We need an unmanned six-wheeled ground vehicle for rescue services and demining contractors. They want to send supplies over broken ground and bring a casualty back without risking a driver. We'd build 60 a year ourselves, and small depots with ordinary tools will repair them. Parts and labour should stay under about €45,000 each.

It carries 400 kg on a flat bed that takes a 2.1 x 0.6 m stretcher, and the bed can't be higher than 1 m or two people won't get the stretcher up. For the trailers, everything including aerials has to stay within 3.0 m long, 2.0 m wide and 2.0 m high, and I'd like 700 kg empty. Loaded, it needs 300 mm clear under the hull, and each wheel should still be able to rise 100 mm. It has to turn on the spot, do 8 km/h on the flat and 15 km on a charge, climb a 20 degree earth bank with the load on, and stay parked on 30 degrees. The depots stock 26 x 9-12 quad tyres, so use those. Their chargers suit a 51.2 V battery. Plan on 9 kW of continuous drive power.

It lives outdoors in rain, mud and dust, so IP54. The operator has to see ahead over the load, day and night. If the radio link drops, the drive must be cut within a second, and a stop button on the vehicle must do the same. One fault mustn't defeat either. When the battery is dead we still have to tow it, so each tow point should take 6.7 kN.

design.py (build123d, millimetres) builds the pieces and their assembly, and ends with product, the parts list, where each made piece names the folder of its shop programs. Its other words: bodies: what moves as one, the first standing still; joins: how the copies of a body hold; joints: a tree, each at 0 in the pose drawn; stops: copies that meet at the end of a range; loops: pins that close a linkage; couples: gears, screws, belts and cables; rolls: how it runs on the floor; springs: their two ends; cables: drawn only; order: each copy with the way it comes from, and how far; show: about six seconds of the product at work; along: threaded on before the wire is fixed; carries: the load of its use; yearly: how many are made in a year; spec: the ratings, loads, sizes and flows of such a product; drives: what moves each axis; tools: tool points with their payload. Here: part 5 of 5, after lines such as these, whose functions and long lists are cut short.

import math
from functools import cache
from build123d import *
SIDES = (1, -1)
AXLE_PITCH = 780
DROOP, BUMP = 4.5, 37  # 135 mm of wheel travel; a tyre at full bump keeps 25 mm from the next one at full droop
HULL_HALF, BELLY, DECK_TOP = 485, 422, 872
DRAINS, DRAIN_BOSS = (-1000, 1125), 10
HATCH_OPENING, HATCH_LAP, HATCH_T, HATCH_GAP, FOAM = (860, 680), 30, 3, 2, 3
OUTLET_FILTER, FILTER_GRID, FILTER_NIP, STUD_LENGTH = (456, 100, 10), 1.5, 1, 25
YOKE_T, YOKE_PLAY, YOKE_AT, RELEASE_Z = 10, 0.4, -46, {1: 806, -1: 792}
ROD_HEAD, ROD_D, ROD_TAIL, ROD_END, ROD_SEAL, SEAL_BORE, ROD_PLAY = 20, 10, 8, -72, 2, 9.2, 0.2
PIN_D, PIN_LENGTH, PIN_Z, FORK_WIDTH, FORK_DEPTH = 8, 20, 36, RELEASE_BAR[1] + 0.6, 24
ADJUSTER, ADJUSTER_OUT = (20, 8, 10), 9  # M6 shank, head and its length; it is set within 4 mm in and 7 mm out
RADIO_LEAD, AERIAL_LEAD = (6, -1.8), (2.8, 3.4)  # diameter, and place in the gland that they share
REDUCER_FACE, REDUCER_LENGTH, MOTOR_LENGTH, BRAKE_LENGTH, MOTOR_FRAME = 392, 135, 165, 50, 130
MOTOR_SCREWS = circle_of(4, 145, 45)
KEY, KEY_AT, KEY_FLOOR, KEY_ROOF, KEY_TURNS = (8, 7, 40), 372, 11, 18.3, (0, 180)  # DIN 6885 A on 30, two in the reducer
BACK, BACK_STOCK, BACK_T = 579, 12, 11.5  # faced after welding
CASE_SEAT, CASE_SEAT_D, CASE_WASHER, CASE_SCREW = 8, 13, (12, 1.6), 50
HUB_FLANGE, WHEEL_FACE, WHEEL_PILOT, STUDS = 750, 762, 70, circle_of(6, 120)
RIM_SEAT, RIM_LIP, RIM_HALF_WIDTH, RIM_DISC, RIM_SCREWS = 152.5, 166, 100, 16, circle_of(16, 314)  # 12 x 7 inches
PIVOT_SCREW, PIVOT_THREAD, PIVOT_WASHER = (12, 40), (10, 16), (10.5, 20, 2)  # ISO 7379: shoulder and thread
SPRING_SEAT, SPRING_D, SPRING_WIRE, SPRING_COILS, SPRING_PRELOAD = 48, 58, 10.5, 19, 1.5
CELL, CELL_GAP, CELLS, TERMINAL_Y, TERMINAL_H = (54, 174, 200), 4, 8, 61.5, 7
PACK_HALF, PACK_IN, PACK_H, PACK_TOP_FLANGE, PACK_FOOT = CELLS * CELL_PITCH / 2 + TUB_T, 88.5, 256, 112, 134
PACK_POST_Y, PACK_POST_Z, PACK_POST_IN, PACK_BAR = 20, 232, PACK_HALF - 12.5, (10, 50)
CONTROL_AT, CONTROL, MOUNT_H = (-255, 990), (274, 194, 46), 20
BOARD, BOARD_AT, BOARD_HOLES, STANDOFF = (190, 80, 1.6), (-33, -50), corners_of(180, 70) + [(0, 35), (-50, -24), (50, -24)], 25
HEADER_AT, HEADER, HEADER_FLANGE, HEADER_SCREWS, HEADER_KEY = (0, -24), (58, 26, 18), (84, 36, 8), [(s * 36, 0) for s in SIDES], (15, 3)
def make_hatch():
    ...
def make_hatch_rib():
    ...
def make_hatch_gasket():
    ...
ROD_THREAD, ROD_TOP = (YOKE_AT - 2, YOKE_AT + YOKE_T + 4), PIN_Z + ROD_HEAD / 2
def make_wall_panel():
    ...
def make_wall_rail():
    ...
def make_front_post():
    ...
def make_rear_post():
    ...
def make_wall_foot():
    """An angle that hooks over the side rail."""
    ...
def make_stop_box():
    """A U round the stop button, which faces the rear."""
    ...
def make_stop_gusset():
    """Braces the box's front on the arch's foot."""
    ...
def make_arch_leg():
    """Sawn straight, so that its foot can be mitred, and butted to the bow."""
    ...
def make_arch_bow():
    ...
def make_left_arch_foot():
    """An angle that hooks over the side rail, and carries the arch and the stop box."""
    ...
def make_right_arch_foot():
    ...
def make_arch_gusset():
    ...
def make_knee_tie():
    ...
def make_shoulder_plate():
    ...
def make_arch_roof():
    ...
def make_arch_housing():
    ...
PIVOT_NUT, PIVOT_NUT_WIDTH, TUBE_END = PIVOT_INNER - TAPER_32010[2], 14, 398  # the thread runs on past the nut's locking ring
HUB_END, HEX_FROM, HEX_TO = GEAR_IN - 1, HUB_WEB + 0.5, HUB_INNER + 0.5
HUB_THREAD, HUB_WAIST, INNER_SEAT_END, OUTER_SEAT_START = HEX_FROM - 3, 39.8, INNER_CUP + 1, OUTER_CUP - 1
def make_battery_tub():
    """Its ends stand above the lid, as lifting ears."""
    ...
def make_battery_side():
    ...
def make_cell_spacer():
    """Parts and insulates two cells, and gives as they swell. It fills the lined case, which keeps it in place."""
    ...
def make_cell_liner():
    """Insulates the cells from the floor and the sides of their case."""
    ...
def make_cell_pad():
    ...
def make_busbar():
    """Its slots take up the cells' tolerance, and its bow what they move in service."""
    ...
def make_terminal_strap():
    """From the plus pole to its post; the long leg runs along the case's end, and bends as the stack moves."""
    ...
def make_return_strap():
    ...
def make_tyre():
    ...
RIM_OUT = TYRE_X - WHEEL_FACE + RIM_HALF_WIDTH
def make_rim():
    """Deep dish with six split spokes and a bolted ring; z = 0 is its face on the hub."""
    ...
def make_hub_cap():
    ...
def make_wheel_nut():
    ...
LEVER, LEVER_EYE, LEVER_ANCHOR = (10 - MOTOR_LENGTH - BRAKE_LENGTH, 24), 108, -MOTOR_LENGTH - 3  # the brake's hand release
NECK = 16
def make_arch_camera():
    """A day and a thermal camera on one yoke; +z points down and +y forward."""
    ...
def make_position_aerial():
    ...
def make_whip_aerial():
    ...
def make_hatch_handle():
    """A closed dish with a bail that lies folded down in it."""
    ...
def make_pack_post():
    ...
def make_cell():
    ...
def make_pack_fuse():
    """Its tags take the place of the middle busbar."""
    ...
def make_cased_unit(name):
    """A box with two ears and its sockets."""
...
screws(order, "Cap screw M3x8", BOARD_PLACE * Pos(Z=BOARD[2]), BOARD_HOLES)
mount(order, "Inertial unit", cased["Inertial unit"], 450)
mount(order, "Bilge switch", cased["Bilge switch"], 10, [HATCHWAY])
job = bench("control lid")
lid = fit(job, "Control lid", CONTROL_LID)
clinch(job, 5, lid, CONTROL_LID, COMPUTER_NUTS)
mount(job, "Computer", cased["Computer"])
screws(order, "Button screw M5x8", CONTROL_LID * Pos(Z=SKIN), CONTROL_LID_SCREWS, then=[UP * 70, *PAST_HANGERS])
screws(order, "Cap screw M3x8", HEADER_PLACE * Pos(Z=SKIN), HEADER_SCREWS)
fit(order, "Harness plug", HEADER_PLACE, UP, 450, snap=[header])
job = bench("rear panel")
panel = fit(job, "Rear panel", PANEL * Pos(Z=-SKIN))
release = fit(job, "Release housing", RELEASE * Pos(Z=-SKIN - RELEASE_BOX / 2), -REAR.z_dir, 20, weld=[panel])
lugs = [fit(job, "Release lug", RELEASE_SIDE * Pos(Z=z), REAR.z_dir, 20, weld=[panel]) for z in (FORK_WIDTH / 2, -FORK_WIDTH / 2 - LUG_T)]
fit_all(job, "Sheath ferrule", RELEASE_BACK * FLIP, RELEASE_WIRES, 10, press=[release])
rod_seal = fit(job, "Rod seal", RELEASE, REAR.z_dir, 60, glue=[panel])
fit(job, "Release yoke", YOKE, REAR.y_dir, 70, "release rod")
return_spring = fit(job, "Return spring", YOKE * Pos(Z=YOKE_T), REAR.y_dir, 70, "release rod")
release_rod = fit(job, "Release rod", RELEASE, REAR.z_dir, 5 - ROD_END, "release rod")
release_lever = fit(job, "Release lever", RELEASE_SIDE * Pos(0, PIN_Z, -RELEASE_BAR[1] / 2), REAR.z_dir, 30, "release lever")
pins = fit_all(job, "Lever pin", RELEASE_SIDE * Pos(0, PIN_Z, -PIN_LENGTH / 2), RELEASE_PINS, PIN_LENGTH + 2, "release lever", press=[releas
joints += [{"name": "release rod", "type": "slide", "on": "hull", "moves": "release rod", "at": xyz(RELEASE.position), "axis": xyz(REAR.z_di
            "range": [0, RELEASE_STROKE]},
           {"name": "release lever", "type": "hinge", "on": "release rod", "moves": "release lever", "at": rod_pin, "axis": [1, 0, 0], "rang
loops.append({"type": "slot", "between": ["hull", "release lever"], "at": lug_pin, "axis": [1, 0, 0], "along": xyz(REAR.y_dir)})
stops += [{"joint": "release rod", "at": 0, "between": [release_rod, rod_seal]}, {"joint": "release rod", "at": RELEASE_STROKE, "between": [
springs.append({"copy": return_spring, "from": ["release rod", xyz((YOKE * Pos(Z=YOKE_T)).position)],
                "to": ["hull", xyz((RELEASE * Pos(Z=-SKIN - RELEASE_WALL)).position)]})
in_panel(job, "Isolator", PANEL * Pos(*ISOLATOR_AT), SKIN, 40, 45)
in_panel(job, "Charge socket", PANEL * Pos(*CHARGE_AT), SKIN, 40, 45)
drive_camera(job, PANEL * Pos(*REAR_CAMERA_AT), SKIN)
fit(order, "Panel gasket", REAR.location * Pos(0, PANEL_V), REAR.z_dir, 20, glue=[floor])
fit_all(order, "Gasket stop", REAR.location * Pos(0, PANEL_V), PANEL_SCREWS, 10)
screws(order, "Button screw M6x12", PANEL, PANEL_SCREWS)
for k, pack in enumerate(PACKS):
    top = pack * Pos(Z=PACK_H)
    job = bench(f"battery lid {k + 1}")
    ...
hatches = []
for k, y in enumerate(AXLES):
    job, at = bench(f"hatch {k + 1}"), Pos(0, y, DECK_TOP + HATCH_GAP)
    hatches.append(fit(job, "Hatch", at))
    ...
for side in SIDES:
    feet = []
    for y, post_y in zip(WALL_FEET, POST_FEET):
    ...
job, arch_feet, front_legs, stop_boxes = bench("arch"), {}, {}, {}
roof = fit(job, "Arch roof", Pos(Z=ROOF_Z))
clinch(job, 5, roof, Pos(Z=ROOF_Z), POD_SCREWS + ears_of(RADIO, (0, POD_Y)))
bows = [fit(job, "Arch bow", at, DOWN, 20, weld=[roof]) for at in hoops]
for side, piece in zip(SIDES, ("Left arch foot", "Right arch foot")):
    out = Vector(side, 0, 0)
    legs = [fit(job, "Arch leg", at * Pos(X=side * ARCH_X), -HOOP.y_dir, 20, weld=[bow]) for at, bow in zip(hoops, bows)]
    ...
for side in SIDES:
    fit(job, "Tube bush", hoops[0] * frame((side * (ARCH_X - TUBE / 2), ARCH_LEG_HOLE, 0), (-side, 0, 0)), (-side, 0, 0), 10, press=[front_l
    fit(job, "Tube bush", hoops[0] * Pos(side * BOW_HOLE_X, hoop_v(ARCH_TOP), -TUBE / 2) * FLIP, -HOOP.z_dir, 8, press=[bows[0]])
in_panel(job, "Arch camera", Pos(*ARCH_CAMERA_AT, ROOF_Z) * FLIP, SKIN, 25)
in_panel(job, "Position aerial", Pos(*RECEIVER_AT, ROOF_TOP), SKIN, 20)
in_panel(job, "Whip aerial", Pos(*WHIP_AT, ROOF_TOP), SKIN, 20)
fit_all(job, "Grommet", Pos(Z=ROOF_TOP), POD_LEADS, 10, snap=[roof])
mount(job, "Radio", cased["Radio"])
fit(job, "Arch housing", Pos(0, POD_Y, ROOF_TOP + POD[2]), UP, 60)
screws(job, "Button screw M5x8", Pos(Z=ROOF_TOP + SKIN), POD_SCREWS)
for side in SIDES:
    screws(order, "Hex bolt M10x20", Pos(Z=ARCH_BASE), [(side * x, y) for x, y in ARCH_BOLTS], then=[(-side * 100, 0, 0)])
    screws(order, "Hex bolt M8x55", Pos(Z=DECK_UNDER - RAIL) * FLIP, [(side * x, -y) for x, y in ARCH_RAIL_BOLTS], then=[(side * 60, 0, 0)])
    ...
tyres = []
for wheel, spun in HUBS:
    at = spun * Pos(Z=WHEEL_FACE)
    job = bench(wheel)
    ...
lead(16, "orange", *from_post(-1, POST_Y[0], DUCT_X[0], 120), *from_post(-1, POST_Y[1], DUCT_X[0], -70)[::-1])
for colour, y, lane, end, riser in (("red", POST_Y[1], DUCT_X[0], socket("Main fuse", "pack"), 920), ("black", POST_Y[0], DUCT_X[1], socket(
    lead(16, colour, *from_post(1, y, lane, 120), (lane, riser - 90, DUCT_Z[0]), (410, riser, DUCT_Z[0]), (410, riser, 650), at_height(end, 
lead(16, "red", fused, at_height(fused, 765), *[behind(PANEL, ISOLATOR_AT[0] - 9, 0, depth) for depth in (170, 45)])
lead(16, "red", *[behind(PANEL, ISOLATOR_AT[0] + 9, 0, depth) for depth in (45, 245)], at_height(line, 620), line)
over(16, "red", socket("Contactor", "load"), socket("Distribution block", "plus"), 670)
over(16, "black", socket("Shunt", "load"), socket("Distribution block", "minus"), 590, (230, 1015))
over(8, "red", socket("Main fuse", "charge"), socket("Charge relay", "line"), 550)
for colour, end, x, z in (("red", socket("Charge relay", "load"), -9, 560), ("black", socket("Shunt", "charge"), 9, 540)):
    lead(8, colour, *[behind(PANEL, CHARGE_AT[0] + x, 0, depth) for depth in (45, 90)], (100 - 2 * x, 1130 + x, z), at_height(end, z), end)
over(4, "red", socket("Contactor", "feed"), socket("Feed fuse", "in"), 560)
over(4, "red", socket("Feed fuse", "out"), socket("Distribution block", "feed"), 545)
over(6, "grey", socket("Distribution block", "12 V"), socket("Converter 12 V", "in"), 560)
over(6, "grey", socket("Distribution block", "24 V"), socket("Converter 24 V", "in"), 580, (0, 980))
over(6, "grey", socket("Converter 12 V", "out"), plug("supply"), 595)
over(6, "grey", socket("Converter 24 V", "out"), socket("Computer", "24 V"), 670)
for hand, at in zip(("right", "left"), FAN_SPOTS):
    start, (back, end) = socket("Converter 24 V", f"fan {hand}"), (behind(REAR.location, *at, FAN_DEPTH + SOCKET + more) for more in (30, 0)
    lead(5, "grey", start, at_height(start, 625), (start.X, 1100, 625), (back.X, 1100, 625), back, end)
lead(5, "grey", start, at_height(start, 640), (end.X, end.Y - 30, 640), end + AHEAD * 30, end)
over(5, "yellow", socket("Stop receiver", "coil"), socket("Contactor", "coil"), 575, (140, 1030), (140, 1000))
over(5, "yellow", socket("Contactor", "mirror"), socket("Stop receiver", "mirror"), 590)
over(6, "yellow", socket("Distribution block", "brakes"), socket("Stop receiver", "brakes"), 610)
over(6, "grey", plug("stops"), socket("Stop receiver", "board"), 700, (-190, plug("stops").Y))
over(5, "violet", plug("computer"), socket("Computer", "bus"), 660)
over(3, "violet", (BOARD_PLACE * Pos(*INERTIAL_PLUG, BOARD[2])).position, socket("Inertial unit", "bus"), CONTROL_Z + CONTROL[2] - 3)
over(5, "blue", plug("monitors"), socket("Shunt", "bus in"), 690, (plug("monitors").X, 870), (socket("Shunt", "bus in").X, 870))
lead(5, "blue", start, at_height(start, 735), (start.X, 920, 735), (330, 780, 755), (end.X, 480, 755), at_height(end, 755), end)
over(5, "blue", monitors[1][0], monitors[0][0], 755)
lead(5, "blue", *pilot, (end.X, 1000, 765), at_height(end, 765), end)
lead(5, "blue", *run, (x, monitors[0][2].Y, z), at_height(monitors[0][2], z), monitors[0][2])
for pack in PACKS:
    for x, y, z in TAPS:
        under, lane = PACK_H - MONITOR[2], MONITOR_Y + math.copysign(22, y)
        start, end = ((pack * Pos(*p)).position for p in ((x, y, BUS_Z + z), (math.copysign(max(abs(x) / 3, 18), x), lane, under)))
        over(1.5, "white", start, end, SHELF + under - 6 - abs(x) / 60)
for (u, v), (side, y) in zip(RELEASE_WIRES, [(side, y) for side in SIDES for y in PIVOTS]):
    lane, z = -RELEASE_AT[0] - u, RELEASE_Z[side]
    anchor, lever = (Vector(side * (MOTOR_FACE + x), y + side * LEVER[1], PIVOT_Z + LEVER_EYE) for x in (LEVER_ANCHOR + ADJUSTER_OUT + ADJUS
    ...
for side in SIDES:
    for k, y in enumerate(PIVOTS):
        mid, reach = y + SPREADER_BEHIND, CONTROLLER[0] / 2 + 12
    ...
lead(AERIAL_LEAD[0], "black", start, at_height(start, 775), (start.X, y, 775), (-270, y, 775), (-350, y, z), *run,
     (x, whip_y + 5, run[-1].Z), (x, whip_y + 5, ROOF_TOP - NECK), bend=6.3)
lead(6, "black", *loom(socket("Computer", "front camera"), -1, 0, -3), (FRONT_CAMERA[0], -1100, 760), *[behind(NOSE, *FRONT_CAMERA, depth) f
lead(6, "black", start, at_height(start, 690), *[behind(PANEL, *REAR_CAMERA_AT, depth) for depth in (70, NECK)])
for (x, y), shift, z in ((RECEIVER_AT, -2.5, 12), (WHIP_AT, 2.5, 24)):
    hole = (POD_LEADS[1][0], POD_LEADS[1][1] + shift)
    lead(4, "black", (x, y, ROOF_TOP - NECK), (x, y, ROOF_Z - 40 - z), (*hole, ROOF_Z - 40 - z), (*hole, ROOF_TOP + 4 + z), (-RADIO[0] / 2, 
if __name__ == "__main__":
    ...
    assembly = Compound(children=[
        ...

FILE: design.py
        *[at * make_battery_tub() for at in places["Battery tub"]],  # Battery tub
        *[at * make_battery_side() for at in places["Battery side"]],  # Battery side
        *[at * make_cell_liner() for at in places["Cell liner"]],  # Cell liner
        *[at * make_cell_pad() for at in places["Cell pad"]],  # Cell pad
        *[at * make_cell() for at in places["Cell"]],  # Cell
        *[at * make_cell_spacer() for at in places["Cell spacer"]],  # Cell spacer
        *[at * make_busbar() for at in places["Busbar"]],  # Busbar
        *[at * make_pack_fuse() for at in places["Pack fuse"]],  # Pack fuse
        *[at * make_pack_post() for at in places["Pack post"]],  # Pack post
        *[at * make_nut(25, 32, 6) for at in places["Lock nut M25"]],  # Lock nut M25
        *[at * make_terminal_strap() for at in places["Terminal strap"]],  # Terminal strap
        *[at * make_return_strap() for at in places["Return strap"]],  # Return strap

        *[at * make_flange_bolt(8, 12) for at in places["Flange bolt M8x12"]],  # Flange bolt M8x12
        *[at * make_flange_bolt(6, 10) for at in places["Flange bolt M6x10"]],  # Flange bolt M6x10
        *[at * make_hatch() for at in places["Hatch"]],  # Hatch
        *[at * make_hatch_rib() for at in places["Hatch rib"]],  # Hatch rib
        *[at * make_hatch_handle() for at in places["Hatch handle"]],  # Hatch handle
        *[at * make_hatch_gasket() for at in places["Hatch gasket"]],  # Hatch gasket
        *[at * make_wall_foot() for at in places["Wall foot"]],  # Wall foot
        *[at * make_nut(8, 14, 6.5) for at in places["Weld nut M8"]],  # Weld nut M8
        *[at * make_wall_rail() for at in places["Wall rail"]],  # Wall rail
        *[at * make_front_post() for at in places["Front post"]],  # Front post
        *[at * make_rear_post() for at in places["Rear post"]],  # Rear post
        *[at * make_screw("Hex bolt M8x55") for at in places["Hex bolt M8x55"]],  # Hex bolt M8x55
        *[at * make_nut(8, 13, 6.8, 2.4) for at in places["Nylon nut M8"]],  # Nylon nut M8
        *[at * make_wall_panel() for at in places["Wall panel"]],  # Wall panel
        places["Arch roof"][0] * make_arch_roof(),  # Arch roof-1
        *[at * make_arch_bow() for at in places["Arch bow"]],  # Arch bow
        *[at * make_arch_leg() for at in places["Arch leg"]],  # Arch leg
        places["Left arch foot"][0] * make_left_arch_foot(),  # Left arch foot-1
        places["Right arch foot"][0] * make_right_arch_foot(),  # Right arch foot-1
        *[at * make_stop_box() for at in places["Stop box"]],  # Stop box
        *[at * make_stop_gusset() for at in places["Stop gusset"]],  # Stop gusset
        *[at * make_arch_gusset() for at in places["Arch gusset"]],  # Arch gusset
        *[at * make_knee_tie() for at in places["Knee tie"]],  # Knee tie
        *[at * make_shoulder_plate() for at in places["Shoulder plate"]],  # Shoulder plate
        *[at * make_cable_bush(4) for at in places["Tube bush"]],  # Tube bush
        places["Arch camera"][0] * make_arch_camera(),  # Arch camera-1
        places["Position aerial"][0] * make_position_aerial(),  # Position aerial-1
        places["Whip aerial"][0] * make_whip_aerial(),  # Whip aerial-1
        places["Radio"][0] * make_cased_unit("Radio"),  # Radio-1
        places["Arch housing"][0] * make_arch_housing(),  # Arch housing-1
        *[at * make_screw("Hex bolt M10x20") for at in places["Hex bolt M10x20"]],  # Hex bolt M10x20
        *[at * make_cable_bush(20) for at in places["Cable bush"]],  # Cable bush
        *[at * make_rim() for at in places["Rim"]],  # Rim
        *[at * make_tyre() for at in places["Tyre"]],  # Tyre
        *[at * make_hub_cap() for at in places["Hub cap"]],  # Hub cap
        *[at * make_wheel_nut() for at in places["Wheel nut"]],  # Wheel nut
    ])


def made(material, finish, *names, **more):
    return {name: {"folder": name.lower().replace(" ", "_"), "material": material, "finish": finish, **more} for name in names}


def bought(what, finish, grams=None, *threads, **more):
    return {"bought": what, "finish": finish, **({"grams": grams} if grams else {}), **({"threads": list(threads)} if threads else {}), **more}


def thread(male, d, pitch, start, end, x=0, y=0):
    return {"male": male, "d": d, "pitch": pitch, "from": [x, y, start], "to": [x, y, end]}


def neck(d, length=NECK):
    return thread(True, d, 1.5, 0, -length)


PAINT, BLACK, STEEL, ZINC = "#26282b paint", "black plastic", "steel", "zinc steel"
WHEEL = "ATV wheel 12 x 7 with cap and 26 x 9-12 six-ply mud tyre"
COIL_OVER = (f"coil-over damper 663 mm, 174 mm stroke, with bump and rebound rubbers, a spring of 33 N/mm with {SPRING_PRELOAD} mm preload, "
             "and in each eye a PTFE-lined bush on a hardened sleeve")
MOTOR = "brushless motor 48 V 1.5 kW 3000 rpm with Hall sensors, thermistor and 15 N m spring-applied brake with a hand release and its switch"
REDUCER = "planetary gearbox 40:1, two stages, size 120, 300 N m rated, 540 N m peak, 900 N m in a stop"
PINION_ROLLERS, IDLER_ROLLERS = "spherical roller bearing 22205 E", "cylindrical roller bearing NUP 2305 E C3"
WHITE_LAMP, INFRARED_LAMP, CAMERA = "sealed LED lamp 12 V 5 W", "sealed infrared lamp 12 V 5 W", "sealed network camera 24 V 3 W"
SHACKLE = "dee shackle with 12 mm screw pin, 1 t"

product = {
    "name": "Six-wheeled unmanned ground vehicle",
    "yearly": 60,
    "pieces": {
        **made("mild steel S235", PAINT, "Floor", "Front plate", "Hull side", "Brow", "Brow end", "Front band", "Rear band", "Deck", "Side rail", "Rail cap",
               "Cross beam", "Nose beam", "Outrigger", "Rail sleeve", "Cross frame", "Floor rail", "Pivot box", "Pivot sole", "Pivot plate", "Damper lug", "Tow lug", "Arch pad",
               "Left cap", "Right cap", "Cap tongue", "Stop box", "Stop gusset", "Stop lid", "Rear panel", "Bumper", "Bumper foot", "Bumper stay", "Stay foot",
               "Wall rail", "Front post", "Rear post", "Wall foot", "Wall panel", "Arch leg", "Arch bow", "Left arch foot", "Right arch foot", "Arch gusset", "Knee tie",
               "Shoulder plate", "Arch roof", "Damper cheek", "Rib hanger", "Rear guard", "Release housing", "Release lug"),
        **made("mild steel S235", ZINC, "Release yoke", threads=[thread(False, ROD_D, 1.5, 0, YOKE_T)]),
        **made("steel C45", ZINC, "Release rod", threads=[thread(True, ROD_D, 1.5, *ROD_THREAD)]),
        **made("mild steel S235", "#c0281e paint", "Release lever"),
        **made("mild steel S235", PAINT, "Drain boss", threads=[thread(False, 16, 1.5, 0, DRAIN_BOSS)]),
        **made("structural steel S355", PAINT, "Back plate", "Damper pad"),
        **made("structural steel S355", PAINT, "Pivot tube", threads=[thread(True, 50, 1.5, TUBE_END - BACK, PIVOT_NUT + 1.5 - BACK)]),
        **made("aluminium 5052-H32", PAINT, "Hatch", "Arch housing"),
        **made("aluminium 6063-T6", PAINT, "Hatch rib"),
        **made("aluminium 5052-H32", "aluminium", "Battery tub", "Battery side", "Battery lid", "Equipment tray", "Control box", "Control lid", "Filter grid"),
        **made("phenolic laminate", "brown plastic", "Cell bar"),
        **made("aluminium 6061-T6", "aluminium", "Heat spreader", "Reducer plate"),
        **made("aluminium 6061-T6", PAINT, "Pivot housing", "Gear case", "Hub carrier"),
        **made("alloy steel 42CrMo4", STEEL, "Drive shaft", "Pinion", "Idler gear", "Wheel gear"),
        **made("alloy steel 42CrMo4", ZINC, "Hub shaft", threads=[thread(True, 25, 1.5, HUB_END - WHEEL_FACE, HUB_THREAD - WHEEL_FACE)]),
        **made("steel C45", STEEL, "Idler axle", "Idler spacer", "Hub spacer"),
        **made("copper", "copper", "Busbar", "Terminal strap", "Return strap"),
        **made("foam", "black foam", "Hatch gasket", "Panel gasket", "Cell pad", "Cell spacer", "Cell strip", "Outlet filter"),
        **made("rubber EPDM", "black rubber", "Hanger pad"),
        **made("card", "green card", "Cell liner"),
        **made("acetal (POM)", "#34363a plastic", "Rub strip"),
        **made("FR4", "green", "Controller board"),
        "Tyre": bought(WHEEL, "#2e2b28 rubber", 9500, material="rubber NR"),
        "Rim": bought(WHEEL, "#2a2c30 paint", 4100, *[thread(False, 5, 0.8, RIM_OUT, RIM_OUT - 9.5, *p) for p in RIM_SCREWS], material="aluminium A356"),
        "Hub cap": bought(WHEEL, "chrome", 60, material="ABS"),
        "Wheel stud": bought("knurled wheel stud M10 x 1.25", ZINC, 33, thread(True, 10, 1.25, 13, 41)),
        "Wheel nut": bought("capped wheel nut M10 x 1.25", "chrome", 35, thread(False, 10, 1.25, 0, 18)),
        "Damper body": bought(COIL_OVER, "#26282b paint", 1600, material=STEEL),
        "Damper rod": bought(COIL_OVER, STEEL, 750, material=STEEL),
        "Damper spring": bought(COIL_OVER, "#55585c paint", 2600, material="spring steel"),
        "Eye sleeve": bought(COIL_OVER, STEEL, 33, material=STEEL),
        "Pivot screw": bought("socket shoulder screw ISO 7379 12 x 40, thread M10, grade 12.9", ZINC, None,
                              thread(True, PIVOT_THREAD[0], 1.5, -PIVOT_SCREW[1] - 1, -PIVOT_SCREW[1] - PIVOT_THREAD[1])),
        "Washer M10": {"bought": "ISO7089 M10"},
        "Motor stator": bought(MOTOR, BLACK, 5600, material="aluminium"),
        "Motor rotor": bought(MOTOR, STEEL, 2000, material=STEEL),
        "Motor brake": bought(MOTOR, ZINC, 1700, thread(False, 6, 1, LEVER_ANCHOR, LEVER_ANCHOR - 4, LEVER[1], LEVER_EYE), material=STEEL),
        "Reducer case": bought(REDUCER, "aluminium", 5800, *[thread(False, 8, 1.25, -REDUCER_LENGTH, 22 - REDUCER_LENGTH, *p) for p in MOTOR_SCREWS], material="aluminium"),
        "Reducer output": bought(REDUCER, STEEL, 2500, material=STEEL),
        "Reducer input": bought(REDUCER, STEEL, 700, material=STEEL),
        "Motor controller": bought("brushless motor controller 48 V 100 A peak with CAN, safe torque off and a separately fed brake output", "aluminium", 1400, material="aluminium"),
        "Pivot cup": bought("taper roller bearing 32010", STEEL, 120), "Pivot cone": bought("taper roller bearing 32010", STEEL, 250),
        "Inner hub cup": bought("taper roller bearing 30207", STEEL, 110), "Inner hub cone": bought("taper roller bearing 30207", STEEL, 220),
        "Outer hub cup": bought("taper roller bearing 30208", STEEL, 140), "Outer hub cone": bought("taper roller bearing 30208", STEEL, 280),
        "Idler bearing outer": bought(IDLER_ROLLERS, STEEL, 250), "Idler bearing inner": bought(IDLER_ROLLERS, STEEL, 130),
        "Pinion bearing outer": bought(PINION_ROLLERS, STEEL, 80), "Pinion bearing inner": bought(PINION_ROLLERS, STEEL, 100),
        "Hub seal": bought("cassette shaft seal 55 x 80 x 10", "black rubber", 50, material="rubber NBR"),
        "Pivot seal": bought("radial shaft seal 62 x 85 x 8", "black rubber", 35, material="rubber NBR"),
        **{f"{name} O-ring": {"bought": f"ORING {size}", "material": "rubber NBR"} for name, size in (("Housing", "104x3"), ("Carrier", "84x3"), ("Axle", "21x2"))},
        "Hub nut": bought("shaft nut KM5 M25 x 1.5 DIN 981", STEEL, 30, thread(False, 25, 1.5, 0, 7)),
        "Tab washer": bought("tab washer MB5 DIN 5406", STEEL),
        "Hub washer": bought("hardened washer 25 x 44 x 4", STEEL),
        "Case screw": bought(f"socket head screw M6 x {CASE_SCREW}, grade 12.9, with a captive hardened washer", ZINC, None,
                             thread(True, 6, 1, CASE_WASHER[1] - CASE_SCREW + 24, CASE_WASHER[1] - CASE_SCREW)),
        "Pivot nut": bought("self-locking shaft nut M50 x 1.5", STEEL, 185, thread(False, 50, 1.5, 0, PIVOT_NUT_WIDTH)),
        "Reducer key": bought("parallel key DIN 6885 A {} x {} x {}".format(*KEY), STEEL, 17),
        "Dowel": {"bought": "ISO2338 8x20"},
        "Cell": bought("prismatic lithium iron phosphate cell 3.2 V 202 Ah", "blue plastic", 3900,
                       *[thread(False, 6, 1, CELL[2] + TERMINAL_H, CELL[2] + TERMINAL_H - 9, 0, s * TERMINAL_Y) for s in SIDES], material="aluminium"),
        "Cell monitor": bought("battery protection and monitor module for two isolated groups of 4 cells, with thermistors, CAN, "
                               "two diode-coupled 12 V inputs and a normally open charge switch", BLACK, 150),
        "Pack post": bought("touch-proof feed-through power socket 500 A", "orange plastic", 90, neck(25, PACK_HALF - PACK_POST_IN),
                            thread(False, 8, 1.25, PACK_POST_IN - PACK_HALF, PACK_POST_IN - PACK_HALF + 16)),
        "Pack fuse": bought("bolt-down fuse 500 A, 80 V, breaking 20 kA, with slotted tags 58 mm apart", "white plastic", 130),
        "Main fuse": bought("main fuse 400 A and charge fuse 63 A, 80 V, in one covered holder", BLACK, 300),
        "Feed fuse": bought("fuse 15 A, 80 V, in a covered holder", BLACK, 30),
        "Stop receiver": bought("two-channel safety controller 12 V 4 W with an 868 MHz stop radio, inputs for two wired stops and a mirror contact, "
                                "force-guided relays for 60 V 4 A and coded sealed sockets", "yellow plastic", 420),
        "Charge relay": bought("sealed relay 60 V 80 A, coil 12 V 2 W", BLACK, 180),
        "Shunt": bought("current shunt 500 A with its own amplifier, charge counter and CAN, in a covered holder", BLACK, 380),
        "Contactor": bought("main contactor 500 A with precharge and a mirror contact, coil 12 V 2 W", BLACK, 600),
        "Distribution block": bought("distribution block 500 A with six 100 A, two 10 A and one 4 A fuse", BLACK, 1400),
        "Converter 12 V": bought("converter 48 V to 12 V 10 A with low-voltage cut-off", "aluminium", 300),
        "Converter 24 V": bought("converter 48 V to 24 V 5 A with low-voltage cut-off", "aluminium", 300),
        "Computer": bought("sealed fanless computer 24 V 15 W with powered M12 network ports", "dark grey paint", 550),
        "Inertial unit": bought("inertial measuring unit 12 V 0.5 W", "red paint", 60),
        "Radio": bought("data and video radio with position receiver 24 V 12 W", "dark grey paint", 350),
        "Bilge switch": bought("bilge water switch 12 V", "white plastic", 60),
        # Switches, lamps, cameras, fans, handles and glands seal with the panel gaskets that they are sold with, which are not drawn
        "Isolator": bought("battery isolator switch 500 A", "red plastic", 330, neck(40, 45)),
        "Charge socket": bought("capped charging socket 60 V 50 A with two pilot contacts", BLACK, 140, neck(40, 45)),
        "Stop button": bought("sealed latching emergency stop button 22 mm, two normally closed contacts", "red plastic", 60, neck(22, 45)),
        "White lamp": bought(WHITE_LAMP, BLACK, 70, neck(20)), "White lens": bought(WHITE_LAMP, "#f2f4f8 plastic", 8),
        "Infrared lamp": bought(INFRARED_LAMP, BLACK, 70, neck(20)), "Infrared lens": bought(INFRARED_LAMP, "#45483a plastic", 8),
        "Drive camera": bought(CAMERA, BLACK, 200, neck(20)), "Camera lens": bought(CAMERA, "#45483a plastic", 20),
        "Arch camera": bought("day and thermal camera unit 24 V 10 W", "#202124 paint", 1900, neck(25)),
        "Position aerial": bought("satellite position aerial on a stem", BLACK, 90, neck(20)),
        "Whip aerial": bought("whip aerial 2.4 GHz and 868 MHz with two leads", BLACK, 60, neck(20)),
        "Filter fan": bought("filter fan 24 V 24 W, 150 m3/h free and 150 Pa shut, IP55, with a hose-proof hood and a thermostat", BLACK, 1100, material="ASA"),
        "Hatch handle": bought("flush folding handle 132 x 100 with a closed dish", PAINT, 200, material=STEEL),
        "Filter stud": {"bought": f"STUD M5x{STUD_LENGTH}"}, "Wing nut": {"bought": "DIN315 M5"},
        "Rod seal": bought(f"self-adhesive sealing washer {SEAL_BORE} x {ROD_HEAD} x {ROD_SEAL}", "black rubber", material="rubber EPDM"),
        "Return spring": bought("compression spring DIN 2098 1.6 x 20 x 48, 2.4 N/mm", ZINC, 5, material="spring steel"),
        "Lever pin": {"bought": f"ISO2338 {PIN_D}x{PIN_LENGTH}", "material": "stainless steel 304"},
        "Sheath ferrule": bought("step-down ferrule for a 5 mm cable sheath", "brass", material="brass"),
        "Cable adjuster": bought(f"cable adjuster M6 x {ADJUSTER[0]} for a 5 mm sheath", ZINC, None, thread(True, 6, 1, 0, -ADJUSTER[0])),
        "Adjuster nut": {"bought": "ISO4032 M6"},
        "Cable gland": {"bought": "GLAND M16", "finish": BLACK},
        "Twin gland": bought(f"cable gland M16 x 1.5 with a two-hole sealing insert for {RADIO_LEAD[0]} and {AERIAL_LEAD[0]} mm", BLACK, 8, neck(16, 8), material="PA6"),
        "Harness socket": bought("sealed, keyed 35-pole upright board connector with a flange gasket, 8 A a pin", BLACK, 45,
                                 *[thread(False, 3, 0.5, 0, 1 - HEADER_FLANGE[2], *p) for p in HEADER_SCREWS]),
        "Harness plug": bought("sealed, keyed 35-pole plug connector with crimp terminals, a latch and a cable boot", BLACK, 70),
        "Grommet": bought("grommet 14 x 10 for a 2 mm panel", "black rubber", 1, material="rubber EPDM"),
        "Cable bush": bought("press-in cable bush 14 x 20", BLACK, 2, material="PA6"),
        "Tube bush": bought("press-in cable bush 14 x 4", BLACK, material="PA6"),
        "Edge guard": bought("oval grommet 110 x 36 for a 4 mm panel", "black rubber", material="rubber EPDM"),
        "Cable block": bought("split cable block for four cables of 16 mm", "black rubber", material="rubber EPDM"),
        "Cable guide": bought("split cable block for six cables of 5 mm", "black rubber", material="rubber EPDM"),
        "Cable clip": bought("cable clip 15 with a threaded insert M6", BLACK, 8, thread(False, 6, 1, 0, 9), material="PA6"),
        "Rivet nut M5": bought("blind rivet nut M5, flush", ZINC, 1.6, thread(False, 5, 0.8, -4, -9), set=True),
        "Drain plug": bought("sealed drain plug M16 x 1.5", "brass", 40, neck(16, DRAIN_BOSS), material="brass"),
        "Rubber mount": bought("rubber mount 25 x 20, M6", "black rubber", 25, thread(True, 6, 1, 0, -10), thread(False, 6, 1, MOUNT_H, MOUNT_H - 10)),
        "Lashing ring": bought("weld-on lashing ring 500 kg", PAINT, 100, material="mild steel S235"),
        "Shackle bow": bought("body of a " + SHACKLE, ZINC, 140, {"male": False, "d": 12, "pitch": 1.75, "from": [-SHACKLE_JAW, 0, 0], "to": [-SHACKLE_JAW - SHACKLE_EYE, 0, 0]}),
        "Shackle pin": bought("pin of a " + SHACKLE, ZINC, 55, thread(True, 12, 1.75, -2 * SHACKLE_JAW - SHACKLE_EYE, -2 * (SHACKLE_JAW + SHACKLE_EYE))),
        "Standoff": {"bought": f"STANDOFF M3x{STANDOFF}"},
        **{f"Clinch nut M{d}": {"bought": f"CLINCH M{d}"} for d in (5, 6)},
        "Blind nut M6": bought("blind self-clinching nut M6", ZINC, None, thread(False, 6, 1, -0.9, 7.5)),
        "Weld nut M8": bought("hexagon weld nut DIN 929 M8", PAINT, None, thread(False, 8, 1.25, 0, 6.5), material="mild steel S235"),
        "Gasket stop": bought("spacer washer 6.4 x 12 x 2", ZINC),
        **{f"Bonded seal M{d}": bought(f"bonded sealing washer M{d} with a nitrile lip", ZINC) for d in (6, 8)},
        **{f"Flange bolt M{d}x{length}": bought(f"serrated flange bolt DIN 6921 M{d} x {length}", ZINC, None, thread(True, d, pitch, 0, -length))
           for d, pitch, length in ((6, 1, 10), (8, 1.25, 12))},
        **{f"Nylon nut M{d}": {"bought": f"ISO7040 M{d}"} for d in (8, 10)},
        **{f"Lock nut M{d}": bought(f"panel lock nut M{d} x 1.5", "nickel", grams, thread(False, d, 1.5, 0, high))
           for d, high, grams in ((16, 5, 9), (20, 6, 13), (22, 6, 14), (25, 6, 19), (40, 7, 40))},
        # Screws are grade 8.8 or better. Without a locking nut or washer they go in with medium threadlocker, which also seals through threads
        **{name: bought("{} M{}x{}".format(*size_of(name)), ZINC) for name in places if name.split(" M")[0] in STANDARDS},
    },
    "bodies": bodies,
    "joins": joins,
    "joints": joints,
    "loops": loops,
    "stops": stops,
    "couples": couples,
    "springs": springs,
    "drives": drives,
    "rolls": {"along": [0, -1, 0], "wheels": tyres},
    "tools": [{"on": hatches[1], "at": [0, 0, DECK_TOP + HATCH_GAP + HATCH_T], "payload_kg": 400}],
    # The 400 kg lie spread over the three hatches
    "carries": [{"on": hatches, "newtons": 3924}],
    # 51.2 V, 210 A, and 480 A for 10 s: two cases in series, each with its own 500 A fuse; main fuse 400 A, then isolator, contactor,
    #   distribution block and, on the way back, the shunt, all of 500 A (70 mm2).
    #   Six branches of 2 x 10 mm2, fused at 100 A, feed the controllers. Each is set to draw 80 A at most, which gives peak torque up to 6 km/h.
    #   Each controller feeds its motor (3 x 10 mm2, 35 A rated and 100 A peak), reads its Hall sensors and thermistor, switches its brake
    #   (48 V, 0.5 A, from the stop cable), and refuses to drive while the switch of that brake's hand release is open.
    #   Charging, 50 A, bypasses the isolator through its own fuse and a relay. The charger's own 12 V, on the socket's pilot contacts, feed both
    #   cell monitors and the shunt through diodes, and the relay's coil through the normally open switches of both monitors in series. So a flat
    #   pack is charged with the isolator off, but only while both monitors are awake and find voltage, current and temperature right; the socket
    #   is dead once the plug is out. The monitors report the pilot's voltage, so that the vehicle does not drive while it is plugged in.
    #   The circuit floats: neither pole is joined to the hull.
    # 12 V, 10 A, from a converter fed ahead of the contactor through a 15 A fuse: controller board, stop receiver, four lamps, contactor coil,
    #   inertial unit, and through diodes the shunt and the cell monitors.
    # 24 V, 5 A, likewise: both fans, the computer, and through its powered ports the radio and the three camera units.
    # 5 V and 3.3 V, 0.15 A, from the board's regulators: microcontroller and CAN transceiver.
    # CAN runs from the board to both rows of controllers, the shunt and the cell monitors, which order the contactor open on too much current.
    # Stop: both contacts of each button, and the operator's stop radio on its own band, go to the stop receiver, which has two relays.
    #   One feeds the contactor's coil through a cable of its own, and the contactor's mirror contact must report open before the next start.
    #   The other feeds the controllers' safe-torque-off inputs through a stop cable on each side. The brakes' supply, 48 V and 3 A from a 4 A fuse,
    #   passes a contact of both relays in series and goes out in the stop cables too, so either channel alone cuts the drives and closes the brakes,
    #   whatever the motors feed back. Neither channel passes the board, or shares a cable or plug with the other or with a live supply.
    #   A button, a crossed lead or 0.5 s without the stop radio opens both; the board can ask them to close, but cannot hold them.
    # Towing without power: all six brakes are open only while the release lever is pulled, by hand or by a lanyard.
    "cables": cables,
    "order": order,
    "show": [*[{"move": {"roll": AXLE_PITCH * (k + 1) / 2, **{f"{axle} {hand} arm": BUMP * 0.8 * (axle == up) for axle in ("front", "middle", "rear")
                                                               for hand in ("left", "right")}}, "seconds": 0.8, "steady": True}
               for k, up in enumerate((None, "front", "middle", "rear", None))],
             {"move": {"roll": 0}, "seconds": 2}],
    "spec": {"grams": 700000, "size": [1760, 2700, 1808], "volts": 51.2, "watts": 9000, "ip": 54,
             "loads": [{"joint": "front left wheel", "newton_metres": 490}, {"on": "Tow lug-1", "newtons": 6700, "way": [0, -1, 0]}]},
}
